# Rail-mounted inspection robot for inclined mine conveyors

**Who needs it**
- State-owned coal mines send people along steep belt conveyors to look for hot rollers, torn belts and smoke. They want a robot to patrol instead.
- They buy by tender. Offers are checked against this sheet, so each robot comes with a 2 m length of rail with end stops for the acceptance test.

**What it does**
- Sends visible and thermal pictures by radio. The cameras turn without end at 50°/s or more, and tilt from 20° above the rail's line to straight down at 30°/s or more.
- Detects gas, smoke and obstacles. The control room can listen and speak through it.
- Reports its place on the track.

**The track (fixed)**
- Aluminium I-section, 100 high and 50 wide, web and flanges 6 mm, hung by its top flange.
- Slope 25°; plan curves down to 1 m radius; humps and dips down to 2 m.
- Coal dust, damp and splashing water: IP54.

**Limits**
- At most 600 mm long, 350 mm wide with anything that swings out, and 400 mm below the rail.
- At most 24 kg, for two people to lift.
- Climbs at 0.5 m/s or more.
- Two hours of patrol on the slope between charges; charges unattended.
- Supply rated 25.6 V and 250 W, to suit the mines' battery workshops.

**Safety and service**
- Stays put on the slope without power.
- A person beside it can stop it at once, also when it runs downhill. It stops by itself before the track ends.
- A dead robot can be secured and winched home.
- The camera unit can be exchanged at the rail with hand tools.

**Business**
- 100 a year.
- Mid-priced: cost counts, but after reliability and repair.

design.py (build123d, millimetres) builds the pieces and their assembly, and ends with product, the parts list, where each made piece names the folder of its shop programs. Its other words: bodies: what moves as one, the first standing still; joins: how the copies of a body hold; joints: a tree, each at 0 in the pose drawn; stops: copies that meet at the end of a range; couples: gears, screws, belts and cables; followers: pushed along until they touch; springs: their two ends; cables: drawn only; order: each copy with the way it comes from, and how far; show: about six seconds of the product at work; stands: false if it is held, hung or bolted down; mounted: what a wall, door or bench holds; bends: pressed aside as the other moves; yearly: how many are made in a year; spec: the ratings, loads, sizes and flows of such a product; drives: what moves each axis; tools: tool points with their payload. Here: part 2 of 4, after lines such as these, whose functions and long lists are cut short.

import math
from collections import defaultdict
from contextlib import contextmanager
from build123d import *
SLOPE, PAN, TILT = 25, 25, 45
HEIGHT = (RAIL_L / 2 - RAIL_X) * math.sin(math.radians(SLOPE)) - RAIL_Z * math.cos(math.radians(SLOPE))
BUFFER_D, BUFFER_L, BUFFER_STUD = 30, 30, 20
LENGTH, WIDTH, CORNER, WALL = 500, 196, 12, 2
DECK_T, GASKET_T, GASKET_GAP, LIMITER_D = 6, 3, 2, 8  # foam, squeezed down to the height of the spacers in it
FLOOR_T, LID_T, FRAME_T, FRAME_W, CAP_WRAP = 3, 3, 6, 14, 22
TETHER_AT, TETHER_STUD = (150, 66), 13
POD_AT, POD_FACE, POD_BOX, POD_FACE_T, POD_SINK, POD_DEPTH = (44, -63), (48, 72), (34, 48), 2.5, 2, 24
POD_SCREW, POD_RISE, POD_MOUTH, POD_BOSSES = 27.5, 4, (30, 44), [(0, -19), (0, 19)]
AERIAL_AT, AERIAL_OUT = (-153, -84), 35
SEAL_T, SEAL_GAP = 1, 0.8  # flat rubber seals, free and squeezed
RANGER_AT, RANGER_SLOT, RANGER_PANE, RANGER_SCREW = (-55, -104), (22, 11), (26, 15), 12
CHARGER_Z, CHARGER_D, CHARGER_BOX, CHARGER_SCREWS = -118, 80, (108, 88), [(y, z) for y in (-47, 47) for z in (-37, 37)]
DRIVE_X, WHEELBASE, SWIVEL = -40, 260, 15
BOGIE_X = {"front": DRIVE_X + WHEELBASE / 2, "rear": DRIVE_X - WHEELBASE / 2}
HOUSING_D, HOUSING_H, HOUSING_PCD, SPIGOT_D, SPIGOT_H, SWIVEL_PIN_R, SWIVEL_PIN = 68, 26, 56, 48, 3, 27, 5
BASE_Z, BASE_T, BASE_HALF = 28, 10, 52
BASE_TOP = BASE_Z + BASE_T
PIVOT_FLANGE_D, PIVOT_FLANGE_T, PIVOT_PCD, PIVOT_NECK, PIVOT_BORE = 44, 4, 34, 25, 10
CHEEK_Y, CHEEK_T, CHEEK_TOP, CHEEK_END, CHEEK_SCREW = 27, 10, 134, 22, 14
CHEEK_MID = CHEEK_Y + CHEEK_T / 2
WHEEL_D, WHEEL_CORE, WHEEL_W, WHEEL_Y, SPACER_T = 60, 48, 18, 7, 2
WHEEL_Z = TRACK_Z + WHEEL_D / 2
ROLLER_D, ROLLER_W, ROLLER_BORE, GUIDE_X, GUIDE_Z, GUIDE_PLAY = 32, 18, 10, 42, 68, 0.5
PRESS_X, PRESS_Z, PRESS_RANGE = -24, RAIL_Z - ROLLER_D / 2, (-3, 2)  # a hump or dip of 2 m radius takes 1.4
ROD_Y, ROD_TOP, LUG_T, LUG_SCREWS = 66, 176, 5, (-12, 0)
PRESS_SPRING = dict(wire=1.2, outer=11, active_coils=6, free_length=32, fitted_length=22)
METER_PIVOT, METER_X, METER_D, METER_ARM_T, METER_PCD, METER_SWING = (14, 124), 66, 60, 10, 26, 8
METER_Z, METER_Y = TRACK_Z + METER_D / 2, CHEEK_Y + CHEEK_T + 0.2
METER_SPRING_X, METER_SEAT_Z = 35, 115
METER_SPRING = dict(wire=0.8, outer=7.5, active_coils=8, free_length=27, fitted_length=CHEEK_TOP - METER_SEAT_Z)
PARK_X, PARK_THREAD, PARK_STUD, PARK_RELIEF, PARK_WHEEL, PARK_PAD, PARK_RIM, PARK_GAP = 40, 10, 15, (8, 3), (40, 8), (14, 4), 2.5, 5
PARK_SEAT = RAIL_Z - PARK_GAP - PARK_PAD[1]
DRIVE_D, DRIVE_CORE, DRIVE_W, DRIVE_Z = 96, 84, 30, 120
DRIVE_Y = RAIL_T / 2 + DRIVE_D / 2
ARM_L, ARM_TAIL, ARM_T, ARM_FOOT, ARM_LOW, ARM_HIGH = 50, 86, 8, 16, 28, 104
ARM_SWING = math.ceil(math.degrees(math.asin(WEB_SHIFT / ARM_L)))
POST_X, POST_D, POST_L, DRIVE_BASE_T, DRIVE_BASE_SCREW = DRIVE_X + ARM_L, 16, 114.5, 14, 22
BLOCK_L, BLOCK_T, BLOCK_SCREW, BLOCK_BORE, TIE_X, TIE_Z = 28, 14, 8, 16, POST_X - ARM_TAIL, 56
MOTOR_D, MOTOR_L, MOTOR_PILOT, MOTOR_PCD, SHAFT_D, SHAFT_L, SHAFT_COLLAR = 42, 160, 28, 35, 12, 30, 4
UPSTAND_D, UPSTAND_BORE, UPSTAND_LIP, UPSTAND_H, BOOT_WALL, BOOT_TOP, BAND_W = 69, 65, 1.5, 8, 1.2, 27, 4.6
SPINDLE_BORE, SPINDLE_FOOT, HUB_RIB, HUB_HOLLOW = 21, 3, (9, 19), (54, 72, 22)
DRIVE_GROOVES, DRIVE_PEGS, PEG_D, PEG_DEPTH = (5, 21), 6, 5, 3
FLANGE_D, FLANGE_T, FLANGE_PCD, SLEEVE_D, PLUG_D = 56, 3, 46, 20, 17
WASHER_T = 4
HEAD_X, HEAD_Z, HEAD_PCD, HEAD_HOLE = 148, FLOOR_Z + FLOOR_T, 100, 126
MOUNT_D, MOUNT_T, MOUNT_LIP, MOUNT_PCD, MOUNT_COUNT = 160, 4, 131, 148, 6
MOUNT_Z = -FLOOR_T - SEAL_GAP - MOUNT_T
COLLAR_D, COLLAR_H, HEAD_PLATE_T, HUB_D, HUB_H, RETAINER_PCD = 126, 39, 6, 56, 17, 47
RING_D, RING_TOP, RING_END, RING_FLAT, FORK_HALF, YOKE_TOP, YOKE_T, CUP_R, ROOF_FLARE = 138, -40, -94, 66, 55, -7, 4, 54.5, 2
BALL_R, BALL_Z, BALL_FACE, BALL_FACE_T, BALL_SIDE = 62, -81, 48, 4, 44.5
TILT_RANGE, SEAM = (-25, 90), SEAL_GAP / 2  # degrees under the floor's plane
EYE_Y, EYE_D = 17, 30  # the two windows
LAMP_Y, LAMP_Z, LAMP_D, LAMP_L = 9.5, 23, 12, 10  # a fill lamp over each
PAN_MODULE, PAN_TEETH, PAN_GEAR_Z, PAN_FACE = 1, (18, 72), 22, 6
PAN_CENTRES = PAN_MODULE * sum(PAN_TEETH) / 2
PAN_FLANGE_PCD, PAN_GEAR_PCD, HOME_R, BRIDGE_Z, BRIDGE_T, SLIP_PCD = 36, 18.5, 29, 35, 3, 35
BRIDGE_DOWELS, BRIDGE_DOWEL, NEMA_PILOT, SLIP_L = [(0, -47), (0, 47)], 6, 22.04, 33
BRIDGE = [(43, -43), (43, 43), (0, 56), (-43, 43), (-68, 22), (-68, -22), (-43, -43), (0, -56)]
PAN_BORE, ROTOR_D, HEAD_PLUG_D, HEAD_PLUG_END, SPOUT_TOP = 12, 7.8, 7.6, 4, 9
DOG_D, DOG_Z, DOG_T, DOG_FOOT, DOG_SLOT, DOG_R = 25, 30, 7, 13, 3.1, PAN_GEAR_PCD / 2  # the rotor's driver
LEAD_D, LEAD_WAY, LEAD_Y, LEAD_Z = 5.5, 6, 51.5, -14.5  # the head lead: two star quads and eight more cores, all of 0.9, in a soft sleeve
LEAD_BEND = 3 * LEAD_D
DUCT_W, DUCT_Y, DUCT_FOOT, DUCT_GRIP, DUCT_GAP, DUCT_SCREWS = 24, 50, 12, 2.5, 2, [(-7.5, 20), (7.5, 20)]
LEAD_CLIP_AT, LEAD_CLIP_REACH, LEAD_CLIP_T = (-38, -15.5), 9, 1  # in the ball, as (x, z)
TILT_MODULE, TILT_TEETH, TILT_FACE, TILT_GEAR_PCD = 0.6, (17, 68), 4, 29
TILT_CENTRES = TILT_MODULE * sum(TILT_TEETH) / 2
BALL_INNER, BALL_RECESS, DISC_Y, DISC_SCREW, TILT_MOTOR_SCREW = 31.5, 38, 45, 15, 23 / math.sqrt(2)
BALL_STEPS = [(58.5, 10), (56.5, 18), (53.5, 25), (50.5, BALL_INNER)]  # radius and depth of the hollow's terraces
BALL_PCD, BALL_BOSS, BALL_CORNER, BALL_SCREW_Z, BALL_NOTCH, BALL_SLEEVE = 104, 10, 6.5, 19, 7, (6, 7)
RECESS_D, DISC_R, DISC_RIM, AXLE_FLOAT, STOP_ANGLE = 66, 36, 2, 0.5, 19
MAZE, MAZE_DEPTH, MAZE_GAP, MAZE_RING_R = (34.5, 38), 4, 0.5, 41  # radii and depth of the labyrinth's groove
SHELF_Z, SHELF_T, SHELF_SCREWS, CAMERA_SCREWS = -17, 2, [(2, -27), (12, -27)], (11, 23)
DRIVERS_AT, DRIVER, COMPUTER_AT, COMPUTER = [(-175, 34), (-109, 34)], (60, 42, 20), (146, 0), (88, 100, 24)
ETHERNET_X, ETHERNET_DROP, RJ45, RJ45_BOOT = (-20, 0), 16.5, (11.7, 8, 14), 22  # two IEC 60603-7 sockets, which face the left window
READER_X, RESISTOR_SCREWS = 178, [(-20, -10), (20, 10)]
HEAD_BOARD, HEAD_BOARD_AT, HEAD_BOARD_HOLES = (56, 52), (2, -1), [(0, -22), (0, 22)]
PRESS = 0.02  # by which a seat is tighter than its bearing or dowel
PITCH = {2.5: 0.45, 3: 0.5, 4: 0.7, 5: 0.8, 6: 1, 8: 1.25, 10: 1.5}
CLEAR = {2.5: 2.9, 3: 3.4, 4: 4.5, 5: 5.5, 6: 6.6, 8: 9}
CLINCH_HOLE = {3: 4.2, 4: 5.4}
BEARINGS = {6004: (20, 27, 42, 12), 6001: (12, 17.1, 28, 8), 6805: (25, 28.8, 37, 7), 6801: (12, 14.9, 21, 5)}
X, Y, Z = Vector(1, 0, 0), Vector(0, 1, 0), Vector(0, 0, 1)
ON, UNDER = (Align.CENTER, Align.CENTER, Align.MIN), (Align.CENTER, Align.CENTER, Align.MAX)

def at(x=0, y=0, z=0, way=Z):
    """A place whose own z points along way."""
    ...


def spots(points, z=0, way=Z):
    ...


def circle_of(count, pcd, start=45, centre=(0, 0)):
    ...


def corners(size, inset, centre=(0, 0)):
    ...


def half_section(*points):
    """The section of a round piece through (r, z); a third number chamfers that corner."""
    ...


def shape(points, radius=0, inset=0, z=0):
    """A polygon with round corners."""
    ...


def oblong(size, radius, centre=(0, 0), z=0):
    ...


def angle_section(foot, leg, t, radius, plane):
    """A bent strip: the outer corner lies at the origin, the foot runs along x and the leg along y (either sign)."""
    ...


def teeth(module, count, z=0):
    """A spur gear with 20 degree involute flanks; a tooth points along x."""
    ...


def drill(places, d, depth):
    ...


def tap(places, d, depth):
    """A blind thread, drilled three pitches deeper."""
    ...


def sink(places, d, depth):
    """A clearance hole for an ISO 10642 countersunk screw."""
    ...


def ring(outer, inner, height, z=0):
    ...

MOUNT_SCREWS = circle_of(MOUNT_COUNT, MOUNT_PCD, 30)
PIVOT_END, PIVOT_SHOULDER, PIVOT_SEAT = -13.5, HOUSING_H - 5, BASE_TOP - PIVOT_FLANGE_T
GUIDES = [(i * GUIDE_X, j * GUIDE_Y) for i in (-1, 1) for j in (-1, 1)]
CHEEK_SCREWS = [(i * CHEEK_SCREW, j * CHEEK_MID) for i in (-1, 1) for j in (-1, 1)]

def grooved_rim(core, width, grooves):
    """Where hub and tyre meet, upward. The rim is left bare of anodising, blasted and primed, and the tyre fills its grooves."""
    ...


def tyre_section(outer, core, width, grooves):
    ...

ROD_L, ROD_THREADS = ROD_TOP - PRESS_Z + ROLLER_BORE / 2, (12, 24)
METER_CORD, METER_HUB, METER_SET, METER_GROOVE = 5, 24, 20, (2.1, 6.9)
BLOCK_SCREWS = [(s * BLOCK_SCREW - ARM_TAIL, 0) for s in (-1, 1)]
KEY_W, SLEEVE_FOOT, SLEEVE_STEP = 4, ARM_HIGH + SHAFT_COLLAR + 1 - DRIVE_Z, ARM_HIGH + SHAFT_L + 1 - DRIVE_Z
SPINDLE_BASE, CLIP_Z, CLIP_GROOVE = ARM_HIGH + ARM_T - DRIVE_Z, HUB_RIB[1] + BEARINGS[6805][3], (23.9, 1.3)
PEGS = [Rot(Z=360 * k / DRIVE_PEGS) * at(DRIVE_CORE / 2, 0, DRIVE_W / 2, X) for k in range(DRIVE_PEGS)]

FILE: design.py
def make_drive_hub():
    """A 37 N7 seat for a 6805 bearing on each side of a rib. Pegs of the tyre stand in the holes of its rim and carry the torque."""
    bore, (low, high), (boss, rim, hollow) = (BEARINGS[6805][2] - PRESS) / 2, HUB_RIB, HUB_HOLLOW
    with BuildPart() as part:
        revolve(half_section((bore, 0, 0.5), (boss / 2, 0), (boss / 2, hollow), (rim / 2, hollow), (rim / 2, 0), *grooved_rim(DRIVE_CORE, DRIVE_W, DRIVE_GROOVES),
                             (bore, DRIVE_W, 0.5), (bore, high), (17, high), (17, low), (bore, low)), Axis.Z)
        drill(PEGS, PEG_D, PEG_DEPTH)
        tap(spots(circle_of(4, FLANGE_PCD), DRIVE_W), 4, 9)
    return part.part


def make_drive_tyre():
    with BuildPart() as part:
        revolve(tyre_section(DRIVE_D, DRIVE_CORE, DRIVE_W, DRIVE_GROOVES), Axis.Z)
        with Locations(*PEGS):
            Cylinder(PEG_D / 2, PEG_DEPTH, align=UNDER)
    return part.part


def make_drive_flange():
    """Its sleeve reaches down through the spindle and slides on the gearbox's shaft: a 12 F8 bore with a DIN 6885 keyway."""
    r, bore, top = SLEEVE_D / 2, SHAFT_D / 2 + PRESS, DRIVE_W + FLANGE_T
    with BuildPart() as part:
        revolve(half_section((bore, SLEEVE_FOOT, 0.4), (r, SLEEVE_FOOT, 0.5), (r, DRIVE_W), (FLANGE_D / 2, DRIVE_W), (FLANGE_D / 2, top, 0.5), (PLUG_D / 2, top), (PLUG_D / 2, SLEEVE_STEP), (bore, SLEEVE_STEP)), Axis.Z)
        with Locations((0, 0, SLEEVE_FOOT)):
            Box(SHAFT_D / 2 + 1.8, KEY_W, SLEEVE_STEP - SLEEVE_FOOT, align=(Align.MIN, Align.CENTER, Align.MIN), mode=Mode.SUBTRACT)
        drill(spots(circle_of(4, FLANGE_PCD), top), CLEAR[4], FLANGE_T)
    return part.part


def make_end_washer():
    with BuildPart() as part:
        revolve(half_section((2.75, 0), (11, 0), (11, WASHER_T, 0.5), (5.7, WASHER_T), (2.75, WASHER_T - 2.95)), Axis.Z)
    return part.part


def make_collar_upstand():
    """Bonded into the deck; water runs round it, and the motor swings inside it."""
    r, bore = UPSTAND_D / 2 - 0.05, UPSTAND_BORE / 2
    with BuildPart() as part:
        revolve(half_section((bore, -DECK_T), (r, -DECK_T, 0.4), (r, 0), (r + UPSTAND_LIP, 0), (r + UPSTAND_LIP, UPSTAND_LIP), (r, UPSTAND_LIP), (r, UPSTAND_H, 0.5), (bore, UPSTAND_H)), Axis.Z)
    return part.part


BOOT_FOOT, BOOT_NECK = UPSTAND_D / 2 - 0.2, MOTOR_D / 2 - 0.2
BOOT_INSIDE = [(BOOT_FOOT, UPSTAND_LIP), (BOOT_FOOT, 9), (33.5, 22), (30.5, 22), (28.5, 12), (23.5, 12), (BOOT_NECK, 21), (BOOT_NECK, BOOT_TOP)]


def make_motor_collar():
    """A bellows with one rolling fold, banded on the upstand and on the motor. Its 40 mm of wall span 27 at the end of the arm's swing."""
    inside = [Vector(p) for p in BOOT_INSIDE]
    normals = [(b - a).normalized().cross(Z) for a, b in zip(inside, inside[1:])]
    outside = [p + (m + n) * (BOOT_WALL / (1 + m.dot(n))) for p, m, n in zip(inside, normals[:1] + normals, normals + normals[-1:])]
    with BuildPart() as part:
        revolve(half_section(*BOOT_INSIDE, *[(p.X, p.Y) for p in reversed(outside)]), Axis.Z)
    return part.part


# ---------------------------------------------------------------- camera head

PAN_BEARING_Z = HUB_H - 2 * BEARINGS[6805][3]


def make_head_base():
    """The fixed collar, with seats for two 6805 bearings, 37 H7, and a 28 x 35 x 4 lip seal. Its pilot enters the floor, and its flange is screwed on from below."""
    r, flange, lip, pilot, seal = COLLAR_D / 2, MOUNT_D / 2, MOUNT_LIP / 2, HEAD_HOLE / 2 - 0.3, MOUNT_Z + MOUNT_T
    with BuildPart() as part:
        revolve(half_section((18.5, HUB_H, 0.4), (18.5, PAN_BEARING_Z), (17.5, PAN_BEARING_Z), (17.5, -1, 0.4), (24.5, -1), (24.5, -HEAD_PLATE_T), (r - 3, -HEAD_PLATE_T),
                             (r - 3, -COLLAR_H, 0.5), (r, -COLLAR_H, 0.5), (r, MOUNT_Z, 4), (flange, MOUNT_Z, 1), (flange, seal), (lip, seal), (lip, -FLOOR_T),
                             (pilot, -FLOOR_T), (pilot, 0, 1), (HUB_D / 2, 0), (HUB_D / 2, HUB_H, 0.5)), Axis.Z)
        drill(spots(MOUNT_SCREWS, seal), CLEAR[4], MOUNT_T)
        drill(spots(circle_of(4, HEAD_PCD)), 4, HEAD_PLATE_T)
        drill(spots(BRIDGE_DOWELS), BRIDGE_DOWEL - PRESS, HEAD_PLATE_T)
        tap(spots(circle_of(3, RETAINER_PCD, 0), HUB_H), 3, 7)
    return part.part


def make_bearing_retainer():
    with BuildPart() as part:
        Cylinder(HUB_D / 2, 2, align=ON)
        drill([at(z=2)], 34, 2)
        drill(spots(circle_of(3, RETAINER_PCD, 0), 2), CLEAR[3], 2)
    return part.part


PAN_SHAFT_TOP = PAN_GEAR_Z + 1.5


def make_pan_shaft():
    """Its bore is reamed for the O-ring of the head's plug, and flares where the lead bends out of it."""
    bore, pilot_end = PAN_BORE / 2, YOKE_TOP - YOKE_T + ROOF_FLARE
    with BuildPart() as part:
        revolve(half_section((bore, pilot_end, 2.5), (9.98, pilot_end, 0.4), (9.98, YOKE_TOP), (23, YOKE_TOP), (23, -2, 0.4), (14, -2), (14, PAN_BEARING_Z, 0.4),
                             (12.5, PAN_BEARING_Z), (12.5, PAN_SHAFT_TOP, 0.4), (bore, PAN_SHAFT_TOP, 0.5)), Axis.Z)
        drill(spots(circle_of(4, PAN_FLANGE_PCD), -2), 4, 5)
        tap(spots(circle_of(3, PAN_GEAR_PCD, 60), PAN_SHAFT_TOP), 3, 7)
    return part.part


FORK_ROOF = RING_TOP - 3


def yoke_blank():
    r, neck, roof = RING_D / 2, COLLAR_D / 2 - 4, YOKE_TOP - YOKE_T
    with BuildPart() as part:
        revolve(half_section((10, YOKE_TOP), (neck, YOKE_TOP, 0.5), (neck, RING_TOP), (r, RING_TOP, 2), (r, RING_END, 1.5), (CUP_R, RING_END), (CUP_R, roof), (10, roof, ROOF_FLARE)), Axis.Z)
    return part.part


def make_pan_yoke():
    """A cup that turns in the collar; its ring forks round the ball and is open toward +x."""
    cup, roof = yoke_blank(), YOKE_TOP - YOKE_T
    with BuildPart() as part:
        add(cup)
        with BuildSketch(Plane.XY.offset(RING_END)) as room:
            Circle(BALL_R + 1.5)
            Rectangle(RING_D, 2 * FORK_HALF, mode=Mode.INTERSECT)
            fillet(room.vertices(), 9)
            Rectangle(RING_D, 88, align=(Align.MIN, Align.CENTER))
        extrude(amount=FORK_ROOF - RING_END, mode=Mode.SUBTRACT)
        with Locations((0, RING_FLAT + 5, RING_END), (0, -RING_FLAT - 5, RING_END)):
            Box(RING_D, 10, RING_TOP - RING_END, align=ON, mode=Mode.SUBTRACT)
        sink(spots(circle_of(4, PAN_FLANGE_PCD), roof, -Z), 4, YOKE_T)
        drill([at(i * DISC_SCREW, j * RING_FLAT, BALL_Z, j * Y) for i in (-1, 1) for j in (-1, 1)], CLEAR[4], RING_FLAT - FORK_HALF)
    return part.part


def make_pan_gear():
    """Its hub clamps the bearings' inner rings; a magnet in its face marks home, and a dowel turns the slip ring. Both point to the yoke's opening."""
    top = PAN_GEAR_Z + PAN_FACE
    with BuildPart() as part:
        extrude(teeth(PAN_MODULE, PAN_TEETH[1], PAN_GEAR_Z), PAN_FACE)
        with Locations((0, 0, HUB_H)):
            Cylinder(14.4, PAN_GEAR_Z - HUB_H, align=ON)
        drill([at(z=HUB_H, way=-Z)], 25.04, PAN_SHAFT_TOP + 0.2 - HUB_H)
        drill([at(z=top)], 12.5, PAN_FACE)
        drill(spots(circle_of(3, PAN_GEAR_PCD, 60), top), CLEAR[3], PAN_FACE - 1)
        drill([at(HOME_R, 0, top)], 6.1, 3)
        drill([at(DOG_R, 0, top)], 3 - PRESS, PAN_FACE - 1)
    return part.part


def make_rotor_driver():
    """A set screw holds it on the flat of the slip ring's rotor, and the gear's dowel stands in its slot. The head's socket is bonded
    in its sleeve, which has play in the pan shaft, so the rotor bears no side load."""
    bore, sleeve, top = (ROTOR_D + 0.05) / 2, PAN_BORE / 2 - 0.2, DOG_Z + DOG_T
    with BuildPart() as part:
        revolve(half_section((bore, DOG_FOOT, 0.5), (sleeve, DOG_FOOT, 0.5), (sleeve, DOG_Z), (DOG_D / 2, DOG_Z), (DOG_D / 2, top, 0.4), (bore, top, 0.4)), Axis.Z)
        with BuildSketch(Plane.XY.offset(DOG_Z)):
            SlotCenterPoint((DOG_D / 2, 0), (DOG_R - 0.5, 0), DOG_SLOT)
        extrude(amount=DOG_T, mode=Mode.SUBTRACT)
        drill([at(-DOG_D / 2, 0, DOG_Z + DOG_T / 2, -X)], 3, DOG_D / 2)
    return part.part


PINION_FACE, PINION_L, PINION_SET = PAN_FACE + 1, 14, 10.5


def make_pan_pinion():
    with BuildPart() as part:
        extrude(teeth(PAN_MODULE, PAN_TEETH[0]), PINION_FACE)
        Cylinder(7, PINION_L, align=ON)
        drill([at(z=PINION_L)], 5, PINION_L)
        drill([at(7, 0, PINION_SET, X)], 3, 7)
    return part.part


PAN_MOTOR_SCREWS = corners((31, 31), 0, (-PAN_CENTRES, 0))  # NEMA 17


def make_pan_bridge():
    """Two dowels of the head base and the bore for the motor's pilot set the gears' centres."""
    with BuildPart() as part:
        extrude(shape(BRIDGE, 7), BRIDGE_T)
        drill(spots(circle_of(4, HEAD_PCD), BRIDGE_T), CLEAR[4], BRIDGE_T)
        drill(spots(BRIDGE_DOWELS, BRIDGE_T), BRIDGE_DOWEL + PRESS, BRIDGE_T)
        drill([at(-PAN_CENTRES, 0, BRIDGE_T)], NEMA_PILOT, BRIDGE_T)
        drill(spots(PAN_MOTOR_SCREWS, BRIDGE_T), CLEAR[3], BRIDGE_T)
        drill([at(z=BRIDGE_T)], DOG_D + 2, BRIDGE_T)
        drill(spots(circle_of(3, SLIP_PCD, 60), BRIDGE_T), 3, BRIDGE_T)
        drill([at(HOME_R, 0, BRIDGE_T)], 8, BRIDGE_T)
    return part.part


TILT_GEAR_SCREWS = [(TILT_GEAR_PCD / 2 * math.cos(math.radians(a)), TILT_GEAR_PCD / 2 * math.sin(math.radians(a))) for a in (45, 135, 270)]
AXLE_END = BALL_INNER + 1
DISC_JOURNAL = [(6, AXLE_END, 0.4), (6, BALL_RECESS), (7.48, BALL_RECESS)]
DISC_EDGE = [(DISC_R, DISC_Y), (DISC_R, FORK_HALF, FORK_HALF - DISC_Y - DISC_RIM)]
DISC_SCREWS, STOP_SCREW = [(-DISC_SCREW, 0), (DISC_SCREW, 0)], (0, -TILT_GEAR_PCD / 2)


def make_tilt_disc():
    """The right stub axle, 12 k6, whose disc closes the ball's side and carries the gear; z counts from the ball's middle."""
    with BuildPart() as part:
        revolve(half_section((0, AXLE_END), *DISC_JOURNAL, (7.48, DISC_Y), *DISC_EDGE, (0, FORK_HALF)), Axis.Z)
        drill(spots(DISC_SCREWS, FORK_HALF), 4, FORK_HALF - DISC_Y)
        drill(spots(TILT_GEAR_SCREWS, FORK_HALF), 3, FORK_HALF - DISC_Y)
    return part.part


def cable_disc_blank():
    flare = [(10.5, FORK_HALF), (10.5, DISC_Y + DISC_RIM), (7, DISC_Y - 0.3), (4, DISC_Y - 4.5)]
    with BuildPart() as part:
        revolve(half_section((4, AXLE_END, 0.4), *DISC_JOURNAL, (7.48, BALL_RECESS + 1.5), (11, BALL_RECESS + 1.5), (11, DISC_Y), *DISC_EDGE, *flare), Axis.Z)
    return part.part


def disc_ways():
    """The duct's seat and the lead's groove, each at its floor."""
    return [oblong((DUCT_W + 0.6, DISC_R), 3, (0, DUCT_FOOT - 3 + DISC_R / 2), DUCT_Y), oblong((LEAD_WAY + 1, DISC_R + 6), 3, (0, DISC_R / 2 + 3), DISC_Y + DISC_RIM)]


def make_cable_disc():
    """The left stub axle, 12 k6. It is hollow, and flares to the lead's bend; outside the bush, the lead stands still in a bed of silicone."""
    blank, ways = cable_disc_blank(), disc_ways()
    with BuildPart() as part:
        add(blank)
        for way in ways:
            extrude(way, FORK_HALF - DISC_Y, mode=Mode.SUBTRACT)
        drill(spots(DISC_SCREWS, FORK_HALF), 4, FORK_HALF - DISC_Y)
        drill(spots([*DUCT_SCREWS, STOP_SCREW], FORK_HALF), 3, FORK_HALF - DISC_Y)
    return part.part


def make_lead_duct():
    """Screwed to the left disc, it carries the lead over the ball and holds the plug in its spout, so the ball plugs in as it enters the fork.
    Lead and plug are laid in from the open side and bedded in silicone; the yoke then closes that side."""
    top, wall, spout, foot = YOKE_TOP - YOKE_T - 0.3, CUP_R - 0.3, PAN_BORE / 2 - 0.3, BALL_Z + DUCT_FOOT
    rim, half = DISC_Y + DISC_RIM + 0.5, LEAD_WAY / 2
    bends = [((-half, LEAD_Z - half), LEAD_BEND + half), ((LEAD_Y - half, LEAD_Z - half), LEAD_BEND - half)]
    over_ball = lambda y: (y, BALL_Z + math.sqrt((BALL_R + DUCT_GAP) ** 2 - y ** 2))
    with BuildPart() as part:
        with BuildSketch(Plane.YZ):
            with BuildLine():
                Polyline(over_ball(rim), (rim, BALL_Z + DISC_R), (DUCT_Y, BALL_Z + DISC_R + rim - DUCT_Y), (DUCT_Y, foot), (CUP_R, foot), (CUP_R, top), (-spout - 1, top), over_ball(-spout - 1))
                ThreePointArc(over_ball(-spout - 1), over_ball(rim / 2), over_ball(rim))
            make_face()
        extrude(amount=DUCT_W / 2, both=True)
        Cylinder(wall, -BALL_Z, align=UNDER, mode=Mode.INTERSECT)
        with Locations((0, 0, top)):
            Cylinder(spout, SPOUT_TOP - top, align=ON)
        with BuildSketch(Plane.YZ) as channel:
            Polygon((-half, SPOUT_TOP), *[corner for corner, _ in bends], (LEAD_Y - half, foot), (CUP_R, foot), (CUP_R, SPOUT_TOP), align=None)
            for corner, radius in bends:
                fillet(channel.vertices().sort_by_distance((*corner, 0))[0], radius)
        extrude(amount=half, both=True, mode=Mode.SUBTRACT)
        drill([at(z=SPOUT_TOP)], HEAD_PLUG_D + 0.6, SPOUT_TOP - HEAD_PLUG_END)
        screws = [at(x, CUP_R, BALL_Z + z, Y) for x, z in DUCT_SCREWS]
        drill(screws, 6.2, CUP_R - DUCT_Y - DUCT_GRIP)
        drill(screws, CLEAR[3], CUP_R - DUCT_Y)
    return part.part


def make_tilt_gear():
    with BuildPart() as part:
        extrude(teeth(TILT_MODULE, TILT_TEETH[1]), TILT_FACE)
        drill([at(z=TILT_FACE)], 15, TILT_FACE)
        drill(spots(TILT_GEAR_SCREWS, TILT_FACE), CLEAR[3], TILT_FACE)
    return part.part


D_BORE, D_FLAT = 5.04, 2.02


def make_tilt_pinion():
    with BuildPart() as part:
        extrude(teeth(TILT_MODULE, TILT_TEETH[0]), TILT_FACE + 1)
        with BuildSketch():  # fits the motor's flatted shaft
            Circle(D_BORE / 2)
            with Locations((D_FLAT, 0)):
                Rectangle(1, D_BORE, align=(Align.MIN, Align.CENTER), mode=Mode.SUBTRACT)
        extrude(amount=TILT_FACE + 1, mode=Mode.SUBTRACT)
    return part.part


BALL_SCREWS = circle_of(4, BALL_PCD)
TILT_STOPS = [circle_of(1, TILT_GEAR_PCD, a)[0] for a in (90 - TILT_RANGE[1] - STOP_ANGLE, 90 - TILT_RANGE[0] + STOP_ANGLE)]
TILT_MOTOR_SCREWS = [(-TILT_CENTRES, s * TILT_MOTOR_SCREW) for s in (-1, 1)]


def ball_room(radius):
    """A terrace of the ball's hollow, between its face and its screw bosses."""
    with BuildSketch() as sketch:
        Circle(radius)
        with Locations((BALL_FACE - BALL_FACE_T, 0)):
            Rectangle(2 * BALL_R, 2 * BALL_R, align=(Align.MAX, Align.CENTER), mode=Mode.INTERSECT)
        for x, y in BALL_SCREWS:
            SlotCenterPoint((1.2 * x, 1.2 * y), (x, y), BALL_BOSS, mode=Mode.SUBTRACT)
        offset(amount=-BALL_CORNER)
        offset(amount=BALL_CORNER)
    return sketch.sketch


def ball_blank(left):
    """Half the ball as turned. The right bearing is pressed home in a K7 seat and locates the ball; the left one floats in a deeper H7 seat."""
    seat, depth = BEARINGS[6801][2] + (PRESS if left else -PRESS / 2), BEARINGS[6801][3] + left * AXLE_FLOAT
    with BuildPart() as part:
        Sphere(BALL_R, rotation=(0, 0, 90))
        with Locations((0, 0, SEAM)):
            Cylinder(BALL_R + 1, BALL_SIDE - SEAM, align=ON, mode=Mode.INTERSECT)
        drill([at(z=BALL_SIDE)], RECESS_D, BALL_SIDE - BALL_RECESS)
        drill([at(z=BALL_RECESS)], seat, depth)
        drill([at(z=BALL_RECESS)], 18, BALL_RECESS)
    return part.part


def ball_half(left):
    """Along its axle: z runs outward from the seam, x toward the eye. The right half's y is up, the left half's down.
    Motor, lamps and cameras are fast to its metal, which sheds their 7 W at about 15 K over the air."""
    up, blank, rooms, wall = -1 if left else 1, ball_blank(left), [(ball_room(r), depth) for r, depth in BALL_STEPS], BALL_RECESS - BALL_INNER
    with BuildPart() as part:
        add(blank)
        with Locations(at(BALL_FACE, way=X)):
            Box(2 * BALL_R, 2 * BALL_R, BALL_R, align=ON, mode=Mode.SUBTRACT)
        for room, depth in rooms:
            extrude(room, depth, dir=Z, mode=Mode.SUBTRACT)
        with BuildSketch(Plane.XY.offset(BALL_SIDE)):  # the labyrinth's groove
            Circle(MAZE[1])
            Circle(MAZE[0], mode=Mode.SUBTRACT)
        extrude(amount=-MAZE_DEPTH, mode=Mode.SUBTRACT)
        drill([at(BALL_FACE, 0, EYE_Y, X)], EYE_D + 0.3, 2)
        drill([at(BALL_FACE, 0, EYE_Y, X)], EYE_D - 4, BALL_FACE_T)
        drill([at(BALL_FACE, up * LAMP_Z, LAMP_Y, X)], LAMP_D + 0.1, LAMP_L)
        drill(spots(BALL_SCREWS, 0, -Z), BALL_SLEEVE[0] + PRESS, BALL_SLEEVE[1] / 2)  # dowel sleeves locate the halves and limit the gasket's squeeze
        if left:
            with BuildSketch(Plane.XY.offset(BALL_SCREW_Z)):  # notches for the screws' heads
                for x, y in BALL_SCREWS:
                    SlotCenterPoint((1.2 * x, 1.2 * y), (x, y), BALL_NOTCH)
            extrude(amount=BALL_R, mode=Mode.SUBTRACT)
            drill(spots(BALL_SCREWS, BALL_SIDE), CLEAR[3], BALL_SIDE)
            drill(spots([(x, -z) for x, z in SHELF_SCREWS], BALL_RECESS), CLEAR[3], wall)
            tap([at(LEAD_CLIP_AT[0], -LEAD_CLIP_AT[1], BALL_INNER, -Z)], 4, 7)
            drill(spots(TILT_STOPS, BALL_RECESS), 3 - PRESS, wall)  # a screw head on the disc meets these dowels: the tilt's stops, on which it homes
        else:  # the tilt motor's NEMA 11 face sits on the side wall
            tap(spots(BALL_SCREWS, BALL_SLEEVE[1] / 2, -Z), 3, 9)
            drill([at(-TILT_CENTRES, 0, BALL_INNER, -Z)], NEMA_PILOT, 2.3)
            drill([at(-TILT_CENTRES, 0, BALL_RECESS)], 12.4, wall)
            drill(spots(TILT_MOTOR_SCREWS, BALL_RECESS), CLEAR[2.5], wall)
    return part.part


def make_left_ball():
    return ball_half(True)


def make_right_ball():
    return ball_half(False)


def make_ball_gasket():
    room = ball_room(BALL_STEPS[0][0])
    with BuildPart() as part:
        with BuildSketch():
            Circle(BALL_R)
            with Locations((BALL_FACE, 0)):
                Rectangle(2 * BALL_R, 2 * BALL_R + 2, align=(Align.MAX, Align.CENTER), mode=Mode.INTERSECT)
        extrude(amount=SEAL_T)
        extrude(room, SEAL_T, dir=Z, mode=Mode.SUBTRACT)
        drill(spots(BALL_SCREWS, SEAL_T), BALL_SLEEVE[0], SEAL_T)
    return part.part


def make_labyrinth_ring():
    """Bonded on a disc's rim. Its tongue runs in the ball's groove, in soft grease, and touches nothing; it shuts the recess of the gears or the stops."""
    inner, outer, tip, seat, back = MAZE[0] + MAZE_GAP, MAZE[1] - MAZE_GAP, BALL_SIDE - MAZE_DEPTH + MAZE_GAP + AXLE_FLOAT, DISC_R + 0.05, DISC_Y + DISC_RIM
    with BuildPart() as part:
        revolve(half_section((inner, tip), (outer, tip), (outer, DISC_Y), (MAZE_RING_R, DISC_Y), (MAZE_RING_R, back, 1), (seat, back, 0.3), (seat, DISC_Y), (inner, DISC_Y)), Axis.Z)
    return part.part


HEAD_STANDOFFS = [(HEAD_BOARD_AT[0] + x, HEAD_BOARD_AT[1] - y) for x, y in HEAD_BOARD_HOLES]


def make_camera_shelf():
    with BuildPart() as part:
        extrude(angle_section(-61, -16, SHELF_T, SHELF_T, Plane((-4, BALL_INNER, SHELF_Z), x_dir=Y, z_dir=X)), 32, dir=X)
        drill(spots([(x, s * EYE_Y) for x in CAMERA_SCREWS for s in (-1, 1)], SHELF_Z), CLEAR[2.5], SHELF_T)
        drill(spots(HEAD_STANDOFFS, SHELF_Z), CLINCH_HOLE[3], SHELF_T)
        drill([at(x, BALL_INNER, z, Y) for x, z in SHELF_SCREWS], CLINCH_HOLE[3], SHELF_T)
    return part.part


# ---------------------------------------------------------------- standard parts

def turned(*points):
    with BuildPart() as part:
        revolve(half_section(*points), Axis.Z)
    return part.part


def socket_screw(section, key, top, depth):
    with BuildPart() as part:
        revolve(section, Axis.Z)
        with BuildSketch(Plane.XY.offset(top)):
            RegularPolygon(key / 2, 6, major_radius=False)
        extrude(amount=-depth, mode=Mode.SUBTRACT)
    return part.part


def cap_screw(d, length):
    head, key = {2.5: (4.5, 2), 3: (5.5, 2.5), 4: (7, 3), 5: (8.5, 4), 6: (10, 5), 8: (13, 6)}[d]
    return socket_screw(half_section((0, -length), (d / 2, -length, d / 10), (d / 2, 0), (head / 2, 0), (head / 2, d, d / 10), (0, d)), key, d, d / 2)


def button_screw(d, length):
    r, key, h = min(0.95 * d, 5.25), {2.5: 1.5, 3: 2, 4: 2.5, 5: 3, 6: 4}[d], 0.55 * d
    return socket_screw(half_section((0, -length), (d / 2, -length, d / 10), (d / 2, 0), (r, 0), (r, 0.2 * h), (0.78 * r, 0.65 * h), (0.45 * r, h), (0, h)), key, h, 0.3 * d)


def sunk_screw(d, length):
    return socket_screw(half_section((0, -length), (d / 2, -length, d / 10), (d / 2, -0.62 * d), (1.12 * d, 0), (0, 0)), {4: 2.5, 5: 3}[d], 0, 0.4 * d)


def set_screw(d, length):
    return socket_screw(half_section((0, -length), (d / 2, -length, d / 8), (d / 2, 0), (0, 0)), d / 2, 0, d / 2)


def tapping_screw(d, length):
    return turned((0, -length), (0.3, -length), (d / 2, 0.8 * d - length), (d / 2, 0), (2.75, 0), (2.75, 2.4, 1), (0, 2.4))


def hexagon(flats, height, bore, crown=0):
    with BuildPart() as part:
        with BuildSketch():
            RegularPolygon(flats / 2, 6, major_radius=False)
        extrude(amount=height)
        if crown:
            Cylinder(0.45 * flats, crown, align=ON)
        drill([at(z=height + crown)], bore, height + crown)
    return part.part


def thin_nut(d):
    return hexagon({8: 13, 12: 18, 16: 24}[d], d / 2, d)


def lock_nut(d):
    flats, height, crown = {6: (10, 5.2, 7), 8: (13, 6.8, 9.2)}[d]
    return hexagon(flats, height, d, crown)


def clinch_nut(d):
    body, height = {3: (6.3, 1.5), 4: (7.9, 2)}[d]
    shank = CLINCH_HOLE[d] / 2
    return turned((d / 2, -0.9), (shank, -0.9), (shank, 0), (body / 2, 0), (body / 2, height), (d / 2, height))


def dowel(d, length):
    return turned((0, 0), (d / 2, 0, d / 10), (d / 2, length, d / 10), (0, length))


def inner_ring(number):
    bore, land, _, width = BEARINGS[number]
    return ring(land, bore, width)


def outer_ring(number):
    _, land, outside, width = BEARINGS[number]
    return turned((land / 2 + 0.05, 0.3), (outside / 2 - 1.5, 0.3), (outside / 2 - 1.5, 0), (outside / 2, 0, 0.3), (outside / 2, width, 0.3),
                  (outside / 2 - 1.5, width), (outside / 2 - 1.5, width - 0.3), (land / 2 + 0.05, width - 0.3))


def pillar(length, stud):
    """Tapped M4 at z = length, with an M4 stud under z = 0."""
    with BuildPart() as part:
        with BuildSketch():
            RegularPolygon(3.5, 6, major_radius=False)
        extrude(amount=length)
        Cylinder(2, stud, align=UNDER)
        drill([at(z=length)], 4, 10)
    return part.part


def unit_box(size, screws, d, depth=6, radius=3):
    """A cased unit that stands on z = 0, tapped from below."""
    with BuildPart() as part:
        extrude(oblong(size[:2], radius), size[2])
        drill(spots(screws, 0, -Z), d, depth)
    return part.part


def female(d, points, z0, z1, pitch=None):
    return [{"male": False, "d": d, "pitch": pitch or PITCH[d], "from": [x, y, z0], "to": [x, y, z1]} for x, y in points]


def male(d, z0, z1, pitch=1):
    return [{"male": True, "d": d, "pitch": pitch, "from": [0, 0, z0], "to": [0, 0, z1]}]


# ---------------------------------------------------------------- bought units

def make_gear_motor():
    """From the face down: planetary gearbox, brushless motor, brake, encoder."""
    r = MOTOR_D / 2
    with BuildPart() as part:
        revolve(half_section((8.05, 2), (MOTOR_PILOT / 2, 2, 0.3), (MOTOR_PILOT / 2, 0), (r, 0, 0.5), (r, -55), (r - 0.8, -55), (r - 0.8, -57), (r, -57), (r, -113, 0.5), (r - 1, -113),
                             (r - 1, -143, 1), (r - 3, -143), (r - 3, -MOTOR_L, 2), (0, -MOTOR_L), (0, -20), (8.05, -20)), Axis.Z)
        drill(spots(circle_of(4, MOTOR_PCD)), 4, 10)
    return part.part


KEY_Z, KEY_L = SHAFT_COLLAR + 3, 20


def make_motor_output():
    with BuildPart() as part:
        revolve(half_section((0, -20), (8, -20), (8, SHAFT_COLLAR), (SHAFT_D / 2, SHAFT_COLLAR), (SHAFT_D / 2, SHAFT_L, 0.5), (0, SHAFT_L)), Axis.Z)
        with Locations((3.5, 0, KEY_Z)):
            Box(KEY_W, KEY_W - PRESS, KEY_L, align=(Align.MIN, Align.CENTER, Align.MIN), mode=Mode.SUBTRACT)
        drill([at(z=SHAFT_L)], 5, 12)
    return part.part


def make_key():
    with BuildPart() as part:
        Box(KEY_W, KEY_W, KEY_L, align=(Align.MIN, Align.CENTER, Align.MIN))
    return part.part


def make_arm_post():
    with BuildPart() as part:
        add(dowel(POST_D - 0.03, POST_L))
        drill([at(way=-Z)], 8, 18)
        drill([at(z=POST_L)], 5, 14)
    return part.part


def stepper(side, length, corner, screws, d):
    with BuildPart() as part:
        with BuildSketch() as face:
            Rectangle(side, side)
            chamfer(face.vertices(), corner)
        extrude(amount=-length)
        Cylinder(11, 2, align=ON)
        drill([at(z=2)], 5.1, 14)
        drill(spots(screws), d, 4.5)
    return part.part


def flatted_shaft(d, z0, z1, flat):
    """Flatted toward +x from z = flat to its end."""
    with BuildPart() as part:
        revolve(half_section((0, z0), (d / 2, z0), (d / 2, z1, 0.3), (0, z1)), Axis.Z)
        with Locations((d / 2 - 0.5, 0, flat)):
            Box(1, d, z1 - flat, align=(Align.MIN, Align.CENTER, Align.MIN), mode=Mode.SUBTRACT)
    return part.part


PAN_MOTOR_L, TILT_MOTOR_L, ENCODER_L, ZOOM_W = 34, 52, 28, 28
NEMA_17, NEMA_11 = corners((31, 31), 0), corners((23, 23), 0)


def make_encoder():
    with BuildPart() as part:
        revolve(half_section((3.05, 3), (7.95, 3), (7.95, 0), (18, 0, 0.5), (18, -ENCODER_L, 2), (0, -ENCODER_L), (0, -10), (3.05, -10)), Axis.Z)
        drill(spots(circle_of(3, METER_PCD, 0)), 3, 8)
    return part.part


def make_slip_ring():
    with BuildPart() as part:
        revolve(half_section((3.95, 0), (22, 0), (22, 2.4), (11, 2.4), (11, SLIP_L, 1), (0, SLIP_L), (0, 20), (3.95, 20)), Axis.Z)
        drill(spots(circle_of(3, SLIP_PCD, 60), 2.4), CLEAR[3], 2.4)
    return part.part

def camera(width, length, lens_d, lens_l):
    """Stands on z = 0; its lens ends just behind the window, at the ball's middle height."""
    front = BALL_FACE - 4.5
    with BuildPart() as part:
        with Locations((front - lens_l, 0, 0)):
            Box(length - lens_l, width, width / 2 - SHELF_Z, align=(Align.MAX, Align.CENTER, Align.MIN))
        with Locations(at(front, 0, -SHELF_Z, X)):
            Cylinder(lens_d / 2, lens_l, align=UNDER)
        drill(spots([(x, 0) for x in CAMERA_SCREWS], 0, -Z), 2.5, 5)
    return part.part


def make_sensor_module():
    """A carrier board with the cells on its face and a socket behind."""
    with BuildPart() as part:
        extrude(oblong(POD_BOX, 4), -2)
        with Locations((0, 4)):
            Cylinder(9.5, 16, align=ON)
        with Locations((-7, -10), (7, -10)):
            Cylinder(4, 10, align=ON)
        with Locations((0, 0, -2)):
            Box(14, 6, 6, align=UNDER)
        drill(spots(POD_BOSSES), 3.2, 2)
    return part.part


def make_computer():
    case = unit_box(COMPUTER, corners(COMPUTER, 8), 3)
    with BuildPart() as part:
        add(case)
        with Locations(*[at(x, -COMPUTER[1] / 2, ETHERNET_DROP, -Y) for x in ETHERNET_X]):
            Box(*RJ45, align=UNDER, mode=Mode.SUBTRACT)
    return part.part


def make_ethernet_plug():
    """Its nose lies under z = 0 and its boot above; the latch is left off"""
    with BuildPart() as part:
        Box(*RJ45, align=UNDER)
        extrude(oblong((13.5, 10), 2), RJ45_BOOT - 8)
        Cylinder(3, RJ45_BOOT, align=ON)
    return part.part


def make_lead_clip():
    """A P-clip, screwed shut; the lead runs along y."""
    r = LEAD_D / 2 + LEAD_CLIP_T
    with BuildPart() as part:
        with BuildSketch(Plane.XZ):
            Polygon((-4.5, 0), (LEAD_CLIP_REACH, 0), (LEAD_CLIP_REACH, 2 * LEAD_CLIP_T), (-4.5, 2 * LEAD_CLIP_T), align=None)
            with Locations((LEAD_CLIP_REACH, r)):
                Circle(r)
                Circle(LEAD_D / 2, mode=Mode.SUBTRACT)
        extrude(amount=4, both=True)
        drill([at(z=2 * LEAD_CLIP_T)], 4.3, 2 * LEAD_CLIP_T)
    return part.part


def make_tether_eye():
    """DIN 580, M8; its ring stands along x."""
    with BuildPart() as part:
        revolve(half_section((0, -TETHER_STUD), (4, -TETHER_STUD, 0.6), (4, 0), (10, 0), (10, 4), (6, 6), (0, 6)), Axis.Z)
        with Locations(at(0, 0, 18.5, Y)):
            Torus(14, 4)
    return part.part


AERIAL_UP, AERIAL_DOWN = 152, 24


def make_aerial():
    """Its stud passes the side panel along z; the rod stands along y."""
    with BuildPart() as part:
        revolve(half_section((0, -12), (6, -12, 0.5), (6, 0), (9, 0), (9, 4), (5.5, 4), (5.5, AERIAL_OUT), (0, AERIAL_OUT)), Axis.Z)
        with Locations(at(0, 0, AERIAL_OUT, Y)):
            add(turned((0, -AERIAL_DOWN), (7, -AERIAL_DOWN, 2), (7, 22), (6, 24), (4, AERIAL_UP, 1.5), (0, AERIAL_UP)))
    return part.part


def make_main_switch():
    with BuildPart() as part:
        revolve(half_section((0, -34), (10.5, -34), (10.5, -14), (11, -14), (11, 0), (14.5, 0), (14.5, 3, 1), (10, 3), (10, 10, 1), (0, 10)), Axis.Z)
        extrude(oblong((26, 8), 3, z=10), 20)
    return part.part


def make_charger():
    with BuildPart() as part:
        extrude(oblong(CHARGER_BOX, 6), -18)
        Cylinder(CHARGER_D / 2, GASKET_GAP + WALL + 1, align=ON)
        drill(spots(CHARGER_SCREWS), 4, 10)
    return part.part


def make_resistor():
    with BuildPart() as part:
        Box(50, 14, 16, align=ON)
        Box(50, 29, 2.5, align=ON)
        drill(spots([(x, -y) for x, y in RESISTOR_SCREWS], 2.5), CLEAR[3], 2.5)
    return part.part


def make_circlip():
    with BuildPart() as part:
        revolve(half_section((CLIP_GROOVE[0] / 2, 0), (15, 0), (15, 1.2), (CLIP_GROOVE[0] / 2, 1.2)), Axis.Z, 345)
    return part.part


def band(r):
    """Drawn tight on a cuff of the bellows."""
    return ring(2 * (r + BOOT_WALL + 0.2), 2 * (r + BOOT_WALL - 0.1), BAND_W)


def make_gap_pad():
    with BuildPart() as part:
        Box(18, 24, 0.75, align=ON)
    return part.part


def o_ring(bore, cord):
    """As it sits."""
    with BuildPart() as part:
        Torus((bore + cord) / 2, cord / 2)
    return part.part


def make_buffer():
    return turned((0, -BUFFER_STUD), (4, -BUFFER_STUD, 0.6), (4, 0), (BUFFER_D / 2, 0), (BUFFER_D / 2, BUFFER_L, 1), (0, BUFFER_L))


def make_pivot_locknut():
    with BuildPart() as part:
        revolve(half_section((10, 0), (13, 0), (16, 2), (16, 9), (10, 9)), Axis.Z)
        with PolarLocations(16, 4):
            Box(4, 4, 18, mode=Mode.SUBTRACT)
    return part.part


GEAR_MOTOR = "42 mm brushless gear motor 24 V 100 W in, 0.22 N m at 3000 rpm, IP54, planetary 26:1 for 500 N radial load, with 0.4 N m spring brake and encoder"
ROLLER = "polyurethane-tyred ball bearing roller 10 x 32 x 18"
PAN_STEPPER, TILT_STEPPER = "NEMA 17 stepper motor 0.84 A 5.8 ohm 0.26 N m", "NEMA 11 stepper motor 0.67 A 6.9 ohm 0.095 N m with magnetic encoder"
ENCODER, SLIP_RING = "36 mm incremental encoder 5 V, 1000 lines, 6 mm shaft", "capsule slip ring 22 mm, 18 ways of 2 A, with a flat on its rotor"
HEAD_PLUG, PLUG_SEAL = "of a keyed, potted push-in micro connector 7.6 mm, 16 ways of 3 A", (7.5, 2.65)
DRIVER_HOLES, RANGER_HOLES = corners(DRIVER, 6)[1:3], [(0, -RANGER_SCREW), (0, RANGER_SCREW)]
CAMERA_HOLES = female(2.5, [(x, 0) for x in CAMERA_SCREWS], 0, 5)


# ---------------------------------------------------------------- putting it together

ROBOT = Pos(0, 0, HEIGHT) * Rot(X=-SLOPE) * Rot(Z=-90)
HEAD = ROBOT * Pos(HEAD_X, 0, HEAD_Z)
YOKE = HEAD * Rot(Z=PAN)
FORK = YOKE * Pos(0, 0, BALL_Z)
BALL = FORK * Rot(Y=TILT)
BOGIE = {"front": ROBOT * Pos(BOGIE_X["front"], 0, 0), "rear": ROBOT * Pos(BOGIE_X["rear"], 0, 0) * Rot(Z=180)}
SIDES = {"right": -1, "left": 1}
PLACES, BODIES, STEPS, IDLERS = defaultdict(list), defaultdict(list, rail=[]), [[]], {}
JOINS, JOINTS, STOPS, COUPLES, FOLLOWERS, SPRINGS, BENDS, DRIVES, GROUPS = [], [], [], [], [], [], [], [], []


def point(frame, x=0, y=0, z=0):
    return [round(v, 4) for v in (frame * Pos(x, y, z)).position]


def heading(frame, way):
    return [round(v, 7) for v in (frame * Pos(way)).position - frame.position]


def copy(piece, body, place):
    PLACES[piece].append(place)
    BODIES[body].append(name := f"{piece}-{len(PLACES[piece])}")
    return name


def step(names, frame=None, way=Z, travel=60, **more):
    """A step of the order; way lies in frame, and the first step of a group has none."""
    STEPS[-1].append({"put": names, **({"from": heading(frame, way), "travel": travel} if frame else {}), **more})


def first(piece, body, place):
    step([name := copy(piece, body, place)])
    return name


def put(piece, body, frame, places, travel=30, way=Z, join=None):
    """Copies that come along way, in their own frames; join: (copy, kind)."""
    places = [frame * p for p in (places if isinstance(places, list) else [places])]
    names = [copy(piece, body, p) for p in places]
    step(names, places[0], way, travel)
    if join:
        JOINS.extend([name, *join] for name in names)
    return names[0] if len(names) == 1 else names


def fitting(piece, d, frame, places, travel):
    """Goes through a wall of the body, on a sealing washer."""
    put(f"Sealing washer {d}", "body", frame, [p * Pos(0, 0, (SEAL_GAP - SEAL_T) / 2) for p in places])
    put(piece, "body", frame, [p * Pos(0, 0, SEAL_GAP) for p in places], travel)


def gasket(piece, frame, screws, way=Z, travel=20):
    """Foam in a gap over z = 0; the screws clamp through the spacers that it grips."""
    seal = put(piece, "body", frame, at(z=(GASKET_GAP - GASKET_T) / 2), travel, way)
    put("Gasket spacer", "body", frame, spots(screws), 10, way, (seal, "press"))


def pair(pieces, bodies, place, travel=30, way=Z):
    """The two parts of a bought unit that moves."""
    step(names := [copy(p, b, place) for p, b in zip(pieces, bodies)], place, way, travel)
    return names


def tyred(kind, body, place):
    """The tyre is injected round the hub."""
    hub = first(f"{kind} hub", body, place)
    return hub, put(f"{kind} tyre", body, place, at(), 40, join=(hub, "overmould"))


def bearing(number, shaft_body, seat_body, place, seat=None, way=Z):
    """The outer ring is pressed into seat; without one it slides into an H7 bore and is shut in. Its k6 journal is drawn at the nominal size"""
    inner, outer = pair([f"Bearing {number} inner", f"Bearing {number} outer"], [shaft_body, seat_body], place, 50, way)
    if seat:
        JOINS.append([outer, seat, "press"])
    return inner


@contextmanager
def group(name):
    STEPS.append([])
    yield
    GROUPS.append({"group": name, "steps": STEPS.pop()})


def joint(name, kind, on, frame, way=Z, moves=None, **more):
    JOINTS.append({"name": name, "type": kind, "on": on, "moves": moves or name, "at": point(frame), "axis": heading(frame, way), **more})


def spring(name, on, to, place, length):
    SPRINGS.append({"copy": name, "from": [on, point(place)], "to": [to, point(place, z=length)]})


def rolls_on_rail(name, d, sense):
    IDLERS[name] = sense * 360 / (math.pi * d)


def build_cheek(end, side):
    """A cheek with its load wheel."""
    body, s, name = f"{end} bogie", SIDES[side], f"{end} {side} wheel"
    axle = BOGIE[end] * at(0, 0, WHEEL_Z, s * Y)
    with group(name):
        hub, _ = tyred("Wheel", name, axle * Pos(0, 0, WHEEL_Y))
        rings = [bearing(6001, body, name, axle * Pos(0, 0, WHEEL_Y), hub, -Z)]
        put("Wheel spacer", body, axle, at(z=WHEEL_Y + 8))
        rings += [bearing(6001, body, name, axle * Pos(0, 0, WHEEL_Y + 8 + SPACER_T), hub)]
        shaft = put("Wheel axle", body, axle, at(), 50, -Z)
        JOINS.extend([r, shaft, "press"] for r in rings)
        put("Wheel spacer", body, axle, at(z=WHEEL_Y + WHEEL_W))
        cheek = put("Cheek", body, BOGIE[end], at(0, s * CHEEK_MID + CHEEK_T / 2, 0, -Y), 40, -s * Z)
        put("Heavy washer", body, axle, at(z=CHEEK_Y + CHEEK_T))
        put("Cap screw M6x20", body, axle, at(z=CHEEK_Y + CHEEK_T + 3))
    joint(name, "hinge", body, axle)
    rolls_on_rail(name, WHEEL_D, s if end == "front" else -s)
    return cheek


def build_measuring_arm():
    """An undriven wheel with its own encoder shows when the drive slips."""
    arm, wheel = "measuring arm", "measuring wheel"
    flat = BOGIE["front"] * at(0, -METER_Y, 0, -Y)
    face = flat * Pos(METER_X, METER_Z, METER_ARM_T) * Rot(X=180)
    with group(arm):
        first("Measuring arm", arm, flat)
        pair(["Encoder", "Encoder shaft"], [arm, wheel], face, 50, -Z)
        put("Button screw M3x16", arm, face, spots(circle_of(3, METER_PCD, 0), METER_ARM_T))
        disc = face * Pos(0, 0, METER_ARM_T + 1 + METER_HUB) * Rot(X=180)
        put("Measuring wheel", wheel, disc, at(), 40, -Z)
        put("Set screw M3x4", wheel, disc, at(6.5, 0, METER_SET, X), 15)
        step([tread := copy("Measuring tyre", wheel, disc * Pos(0, 0, 4.5))], in_place="opened")
    step([f"@{arm}"], BOGIE["front"], (X + Z).normalized(), 90)
    put("Washer M6", "front bogie", flat, at(*METER_PIVOT, METER_ARM_T + 0.2))
    put("Shoulder screw", "front bogie", flat, at(*METER_PIVOT, METER_ARM_T + 1.8))
    seat = BOGIE["front"] * Pos(METER_SPRING_X, -METER_Y - METER_ARM_T / 2, METER_SEAT_Z)
    spring(put("Measuring spring", arm, seat, at()), arm, "front bogie", seat, METER_SPRING["fitted_length"])
    joint(arm, "hinge", "front bogie", flat * Pos(*METER_PIVOT), range=[-METER_SWING, METER_SWING])
    FOLLOWERS.append({"joint": arm, "between": [tread, "Rail-1"], "toward": -1})
    joint(wheel, "hinge", arm, face)
    rolls_on_rail(wheel, METER_D, 1)


def build_parking_clamp(base):
    name, frame, pitch = "parking clamp", BOGIE["rear"] * Pos(PARK_X, 0, 0), PITCH[PARK_THREAD]
    screw = put("Parking screw", name, frame, at(), 30)
    pad = put("Parking pad", name, frame, at(z=PARK_SEAT), 10, join=(screw, "glue"))
    joint(name, "screw", "rear bogie", frame * Pos(0, 0, BASE_TOP), pitch=pitch, range=[0, shut := 360 * PARK_GAP / pitch])
    STOPS.extend([{"joint": name, "at": 0, "between": [screw, base]}, {"joint": name, "at": shut, "between": [pad, "Rail-1"]}])


def build_bogie(end):
    body, frame, slide, roller = f"{end} bogie", BOGIE[end], f"{end} pressure", f"{end} pressure roller"
    cheeks = [build_cheek(end, side) for side in SIDES]
    axle = frame * at(PRESS_X, 0, PRESS_Z, Y) * Rot(Z=-90)
    with group(slide):  # the cheeks are slipped over the axle's ends, and all is set on the base together
        bar = first("Pressure axle", slide, axle)
        _, tread = pair(["Roller ring", "Pressure roller"], [slide, roller], axle * Pos(0, 0, -ROLLER_W / 2), 100)
        put("Roller sleeve", slide, axle, at(z=ROLLER_W / 2), 80)
        put("Roller sleeve", slide, axle, at(z=-ROLLER_W / 2, way=-Z), 80)
        for side, s in SIDES.items():
            step([f"@{end} {side} wheel"], frame, s * Y, 80)
    with group(body):
        base = first("Bogie base", body, frame * Pos(0, 0, BASE_Z))
        shaft = put("Pivot shaft", body, frame, at(), 60)
        put("Button screw M4x10", body, frame, spots(circle_of(4, PIVOT_PCD), BASE_TOP))
        put("Grommet" if end == "front" else "Blind grommet", body, frame, at(z=BASE_TOP), join=(shaft, "press"))
        put("Dowel 3x12", body, frame, spots([(0, -CHEEK_MID), (0, CHEEK_MID)], BASE_TOP - 6), join=(base, "press"))
        step([f"@{slide}"], frame, Z, 120)
        put("Cap screw M5x16", body, frame, spots(CHEEK_SCREWS, BASE_Z + 5, -Z))
        put("Pull rod", slide, frame, spots([(PRESS_X, -ROD_Y), (PRESS_X, ROD_Y)], ROD_TOP - ROD_L), 100)
        for k, (x, y) in enumerate(GUIDES, 1):
            put("Guide post", body, frame, at(x, y, BASE_TOP), 110)
            _, guide = pair(["Roller ring", "Guide roller"], [body, name := f"{end} guide {k}"], frame * Pos(x, y, GUIDE_Z), 120)
            joint(name, "hinge", body, frame * Pos(x, y, GUIDE_Z))
        put("Heavy washer", body, frame, spots(GUIDES, GUIDE_Z + ROLLER_W), 100)
        put("Button screw M6x60", body, frame, spots(GUIDES, GUIDE_Z + ROLLER_W + 3), 150)
        if end == "front":
            build_measuring_arm()
        else:
            build_parking_clamp(base)
        put("Spring lug", body, frame, at(z=CHEEK_TOP), 50)
        put("Finger lug" if end == "front" else "Spring lug", body, frame, at(z=CHEEK_TOP + LUG_T, way=-Z), 50, -Z)
        lug_top = CHEEK_TOP + LUG_T
        pins = [(METER_SPRING_X, -METER_Y - METER_ARM_T / 2)] * (end == "front")
        put("Cap screw M4x12", body, frame, spots([(x, s * CHEEK_MID) for x in LUG_SCREWS for s in (-1, 1)] + pins, lug_top), 50)
        seats, top = [(PRESS_X, -ROD_Y), (PRESS_X, ROD_Y)], lug_top + PRESS_SPRING["fitted_length"]
        for name, seat in zip(put("Pressure spring", body, frame, spots(seats, lug_top), 50), seats):
            spring(name, body, slide, frame * Pos(*seat, lug_top), PRESS_SPRING["fitted_length"])
        put("Washer M6", slide, frame, spots(seats, top))
        put("Locknut M6", slide, frame, spots(seats, top + 1.6))
    with group(f"{end} pivot"):
        housing = first("Pivot housing", "body", frame)
        pin = put(f"Dowel {SWIVEL_PIN}x16", "body", frame, at(SWIVEL_PIN_R, 0, HOUSING_H - 8), join=(housing, "press"))
        put("Pivot seal", "body", frame, at(z=PIVOT_SHOULDER + 0.5), join=(housing, "press"))
        for k in (1, 0):
            JOINS.append([bearing(6004, body, "body", frame * Pos(0, 0, 12 * k - SPIGOT_H), way=-Z), shaft, "press"])
    step([f"@{end} pivot"], frame, Z, 60)
    put("Cap screw M5x16", "body", frame, spots(circle_of(4, HOUSING_PCD), -DECK_T, -Z))
    step([f"@{body}"], frame, Z, 200)
    put("Pivot locknut", body, frame, at(z=-SPIGOT_H, way=-Z))
    joint(f"{end} swivel", "hinge", "body", frame, moves=body, range=[-SWIVEL, SWIVEL])
    STOPS.extend({"joint": f"{end} swivel", "at": s * SWIVEL, "between": [base, pin]} for s in (-1, 1))
    FOLLOWERS.append({"joint": f"{end} swivel", "between": [guide, "Rail-1"], "pushed": True})
    joint(slide, "slide", body, frame * Pos(PRESS_X, 0, PRESS_Z), range=list(PRESS_RANGE))
    STOPS.extend({"joint": slide, "at": limit, "between": [bar, cheeks[0]]} for limit in PRESS_RANGE)
    FOLLOWERS.append({"joint": slide, "between": [tread, "Rail-1"], "toward": 1})
    joint(roller, "hinge", slide, axle)
    rolls_on_rail(roller, ROLLER_D, -1 if end == "front" else 1)


def build_drive_arm(side):
    """A cage on two bushes, with a gear motor and the wheel that it presses on the web."""
    s, arm, wheel = SIDES[side], f"{side} arm", f"{side} drive wheel"
    frame = ROBOT * Pos(POST_X, s * DRIVE_Y, 0)
    well, top = frame * Pos(-ARM_L, 0, 0), ARM_HIGH + ARM_T
    face, hub_place = well * Pos(0, 0, ARM_HIGH), well * Pos(0, 0, DRIVE_Z)
    upstand = put("Collar upstand", "body", well, at(), 190, join=("Deck-1", "glue"))
    boot = put("Motor collar", "body", well, at(), 190, join=(upstand, "press"))
    step([foot_band := copy("Upstand band", "body", well * Pos(0, 0, UPSTAND_LIP + 1))], in_place="tied")
    with group(arm):
        barrel = first("Arm barrel", arm, frame * Pos(0, 0, ARM_FOOT))
        put("Lower plate", arm, frame, at(z=ARM_LOW), 40, -Z, (barrel, "press"))
        put("Spring block", arm, frame, at(-ARM_TAIL, -s * BLOCK_T / 2, 0, s * Y) * Rot(Z=90 + 90 * s), 60, Y)
        put("Motor plate", arm, frame, at(z=ARM_HIGH), 30, Z, (barrel, "press"))
        put("Button screw M5x16", arm, frame, spots(BLOCK_SCREWS, top))
        put("Button screw M5x16", arm, frame, spots(BLOCK_SCREWS, ARM_LOW, -Z))
        put("Arm bush", arm, frame, at(z=top), join=(barrel, "press"))
        put("Arm bush", arm, frame, at(z=ARM_FOOT, way=-Z), join=(barrel, "press"))
        with group(f"{side} motor"):
            step([case := copy("Gear motor", arm, face), output := copy("Motor output", wheel, face)])
            put("Key", wheel, face, at(3.5, 0, KEY_Z), 25, X, (output, "press"))
        step([f"@{side} motor"], face, -Z, 130)
        spindle = put("Wheel spindle", arm, hub_place, at(), 40)
        put("Button screw M4x20", arm, face, spots(circle_of(4, MOTOR_PCD), ARM_T + SPINDLE_FOOT), 60)
    step([f"@{arm}"], frame, Z, 250)
    step([neck_band := copy("Motor band", "body", well * Pos(0, 0, BOOT_TOP - BAND_W - 0.7))], in_place="tied")
    JOINS.extend([name, boot, "clamp"] for name in (foot_band, neck_band))
    BENDS.extend([name, case] for name in (boot, neck_band))
    put("End washer", "body", frame, at(z=POST_L), 80)
    put("Sunk screw M5x12", "body", frame, at(z=POST_L + WASHER_T), 80)
    with group(wheel):
        hub, tread = tyred("Drive", wheel, hub_place)
        bearing(6805, arm, wheel, hub_place * Pos(0, 0, HUB_RIB[0] - BEARINGS[6805][3]), hub, -Z)
        put("Spindle spacer", arm, hub_place, at(z=HUB_RIB[0]))
        bearing(6805, arm, wheel, hub_place * Pos(0, 0, HUB_RIB[1]), hub)
    step([f"@{wheel}"], frame, Z, 80)
    put("Circlip", arm, hub_place, at(z=CLIP_Z), join=(spindle, "snap"))
    flange = put("Drive flange", wheel, hub_place, at(), 70)
    put("Button screw M4x10", wheel, hub_place, spots(circle_of(4, FLANGE_PCD), DRIVE_W + FLANGE_T))
    put("Flange plug", wheel, hub_place, at(z=DRIVE_W + FLANGE_T), join=(flange, "press"))
    joint(arm, "hinge", "body", frame, -s * Z, range=[-ARM_SWING, ARM_SWING])
    FOLLOWERS.append({"joint": arm, "between": [tread, "Rail-1"], "toward": -1})
    joint(wheel, "hinge", arm, face)
    COUPLES.append({"follows": wheel, "drive": "travel", "ratio": -s * 360 / (math.pi * DRIVE_D), "between": [tread, "Rail-1"], "friction": True})
    DRIVES.append({"joint": "travel", "by": [case, output], "rated": 96, "peak": 140, "speed": 580, "brake": True})
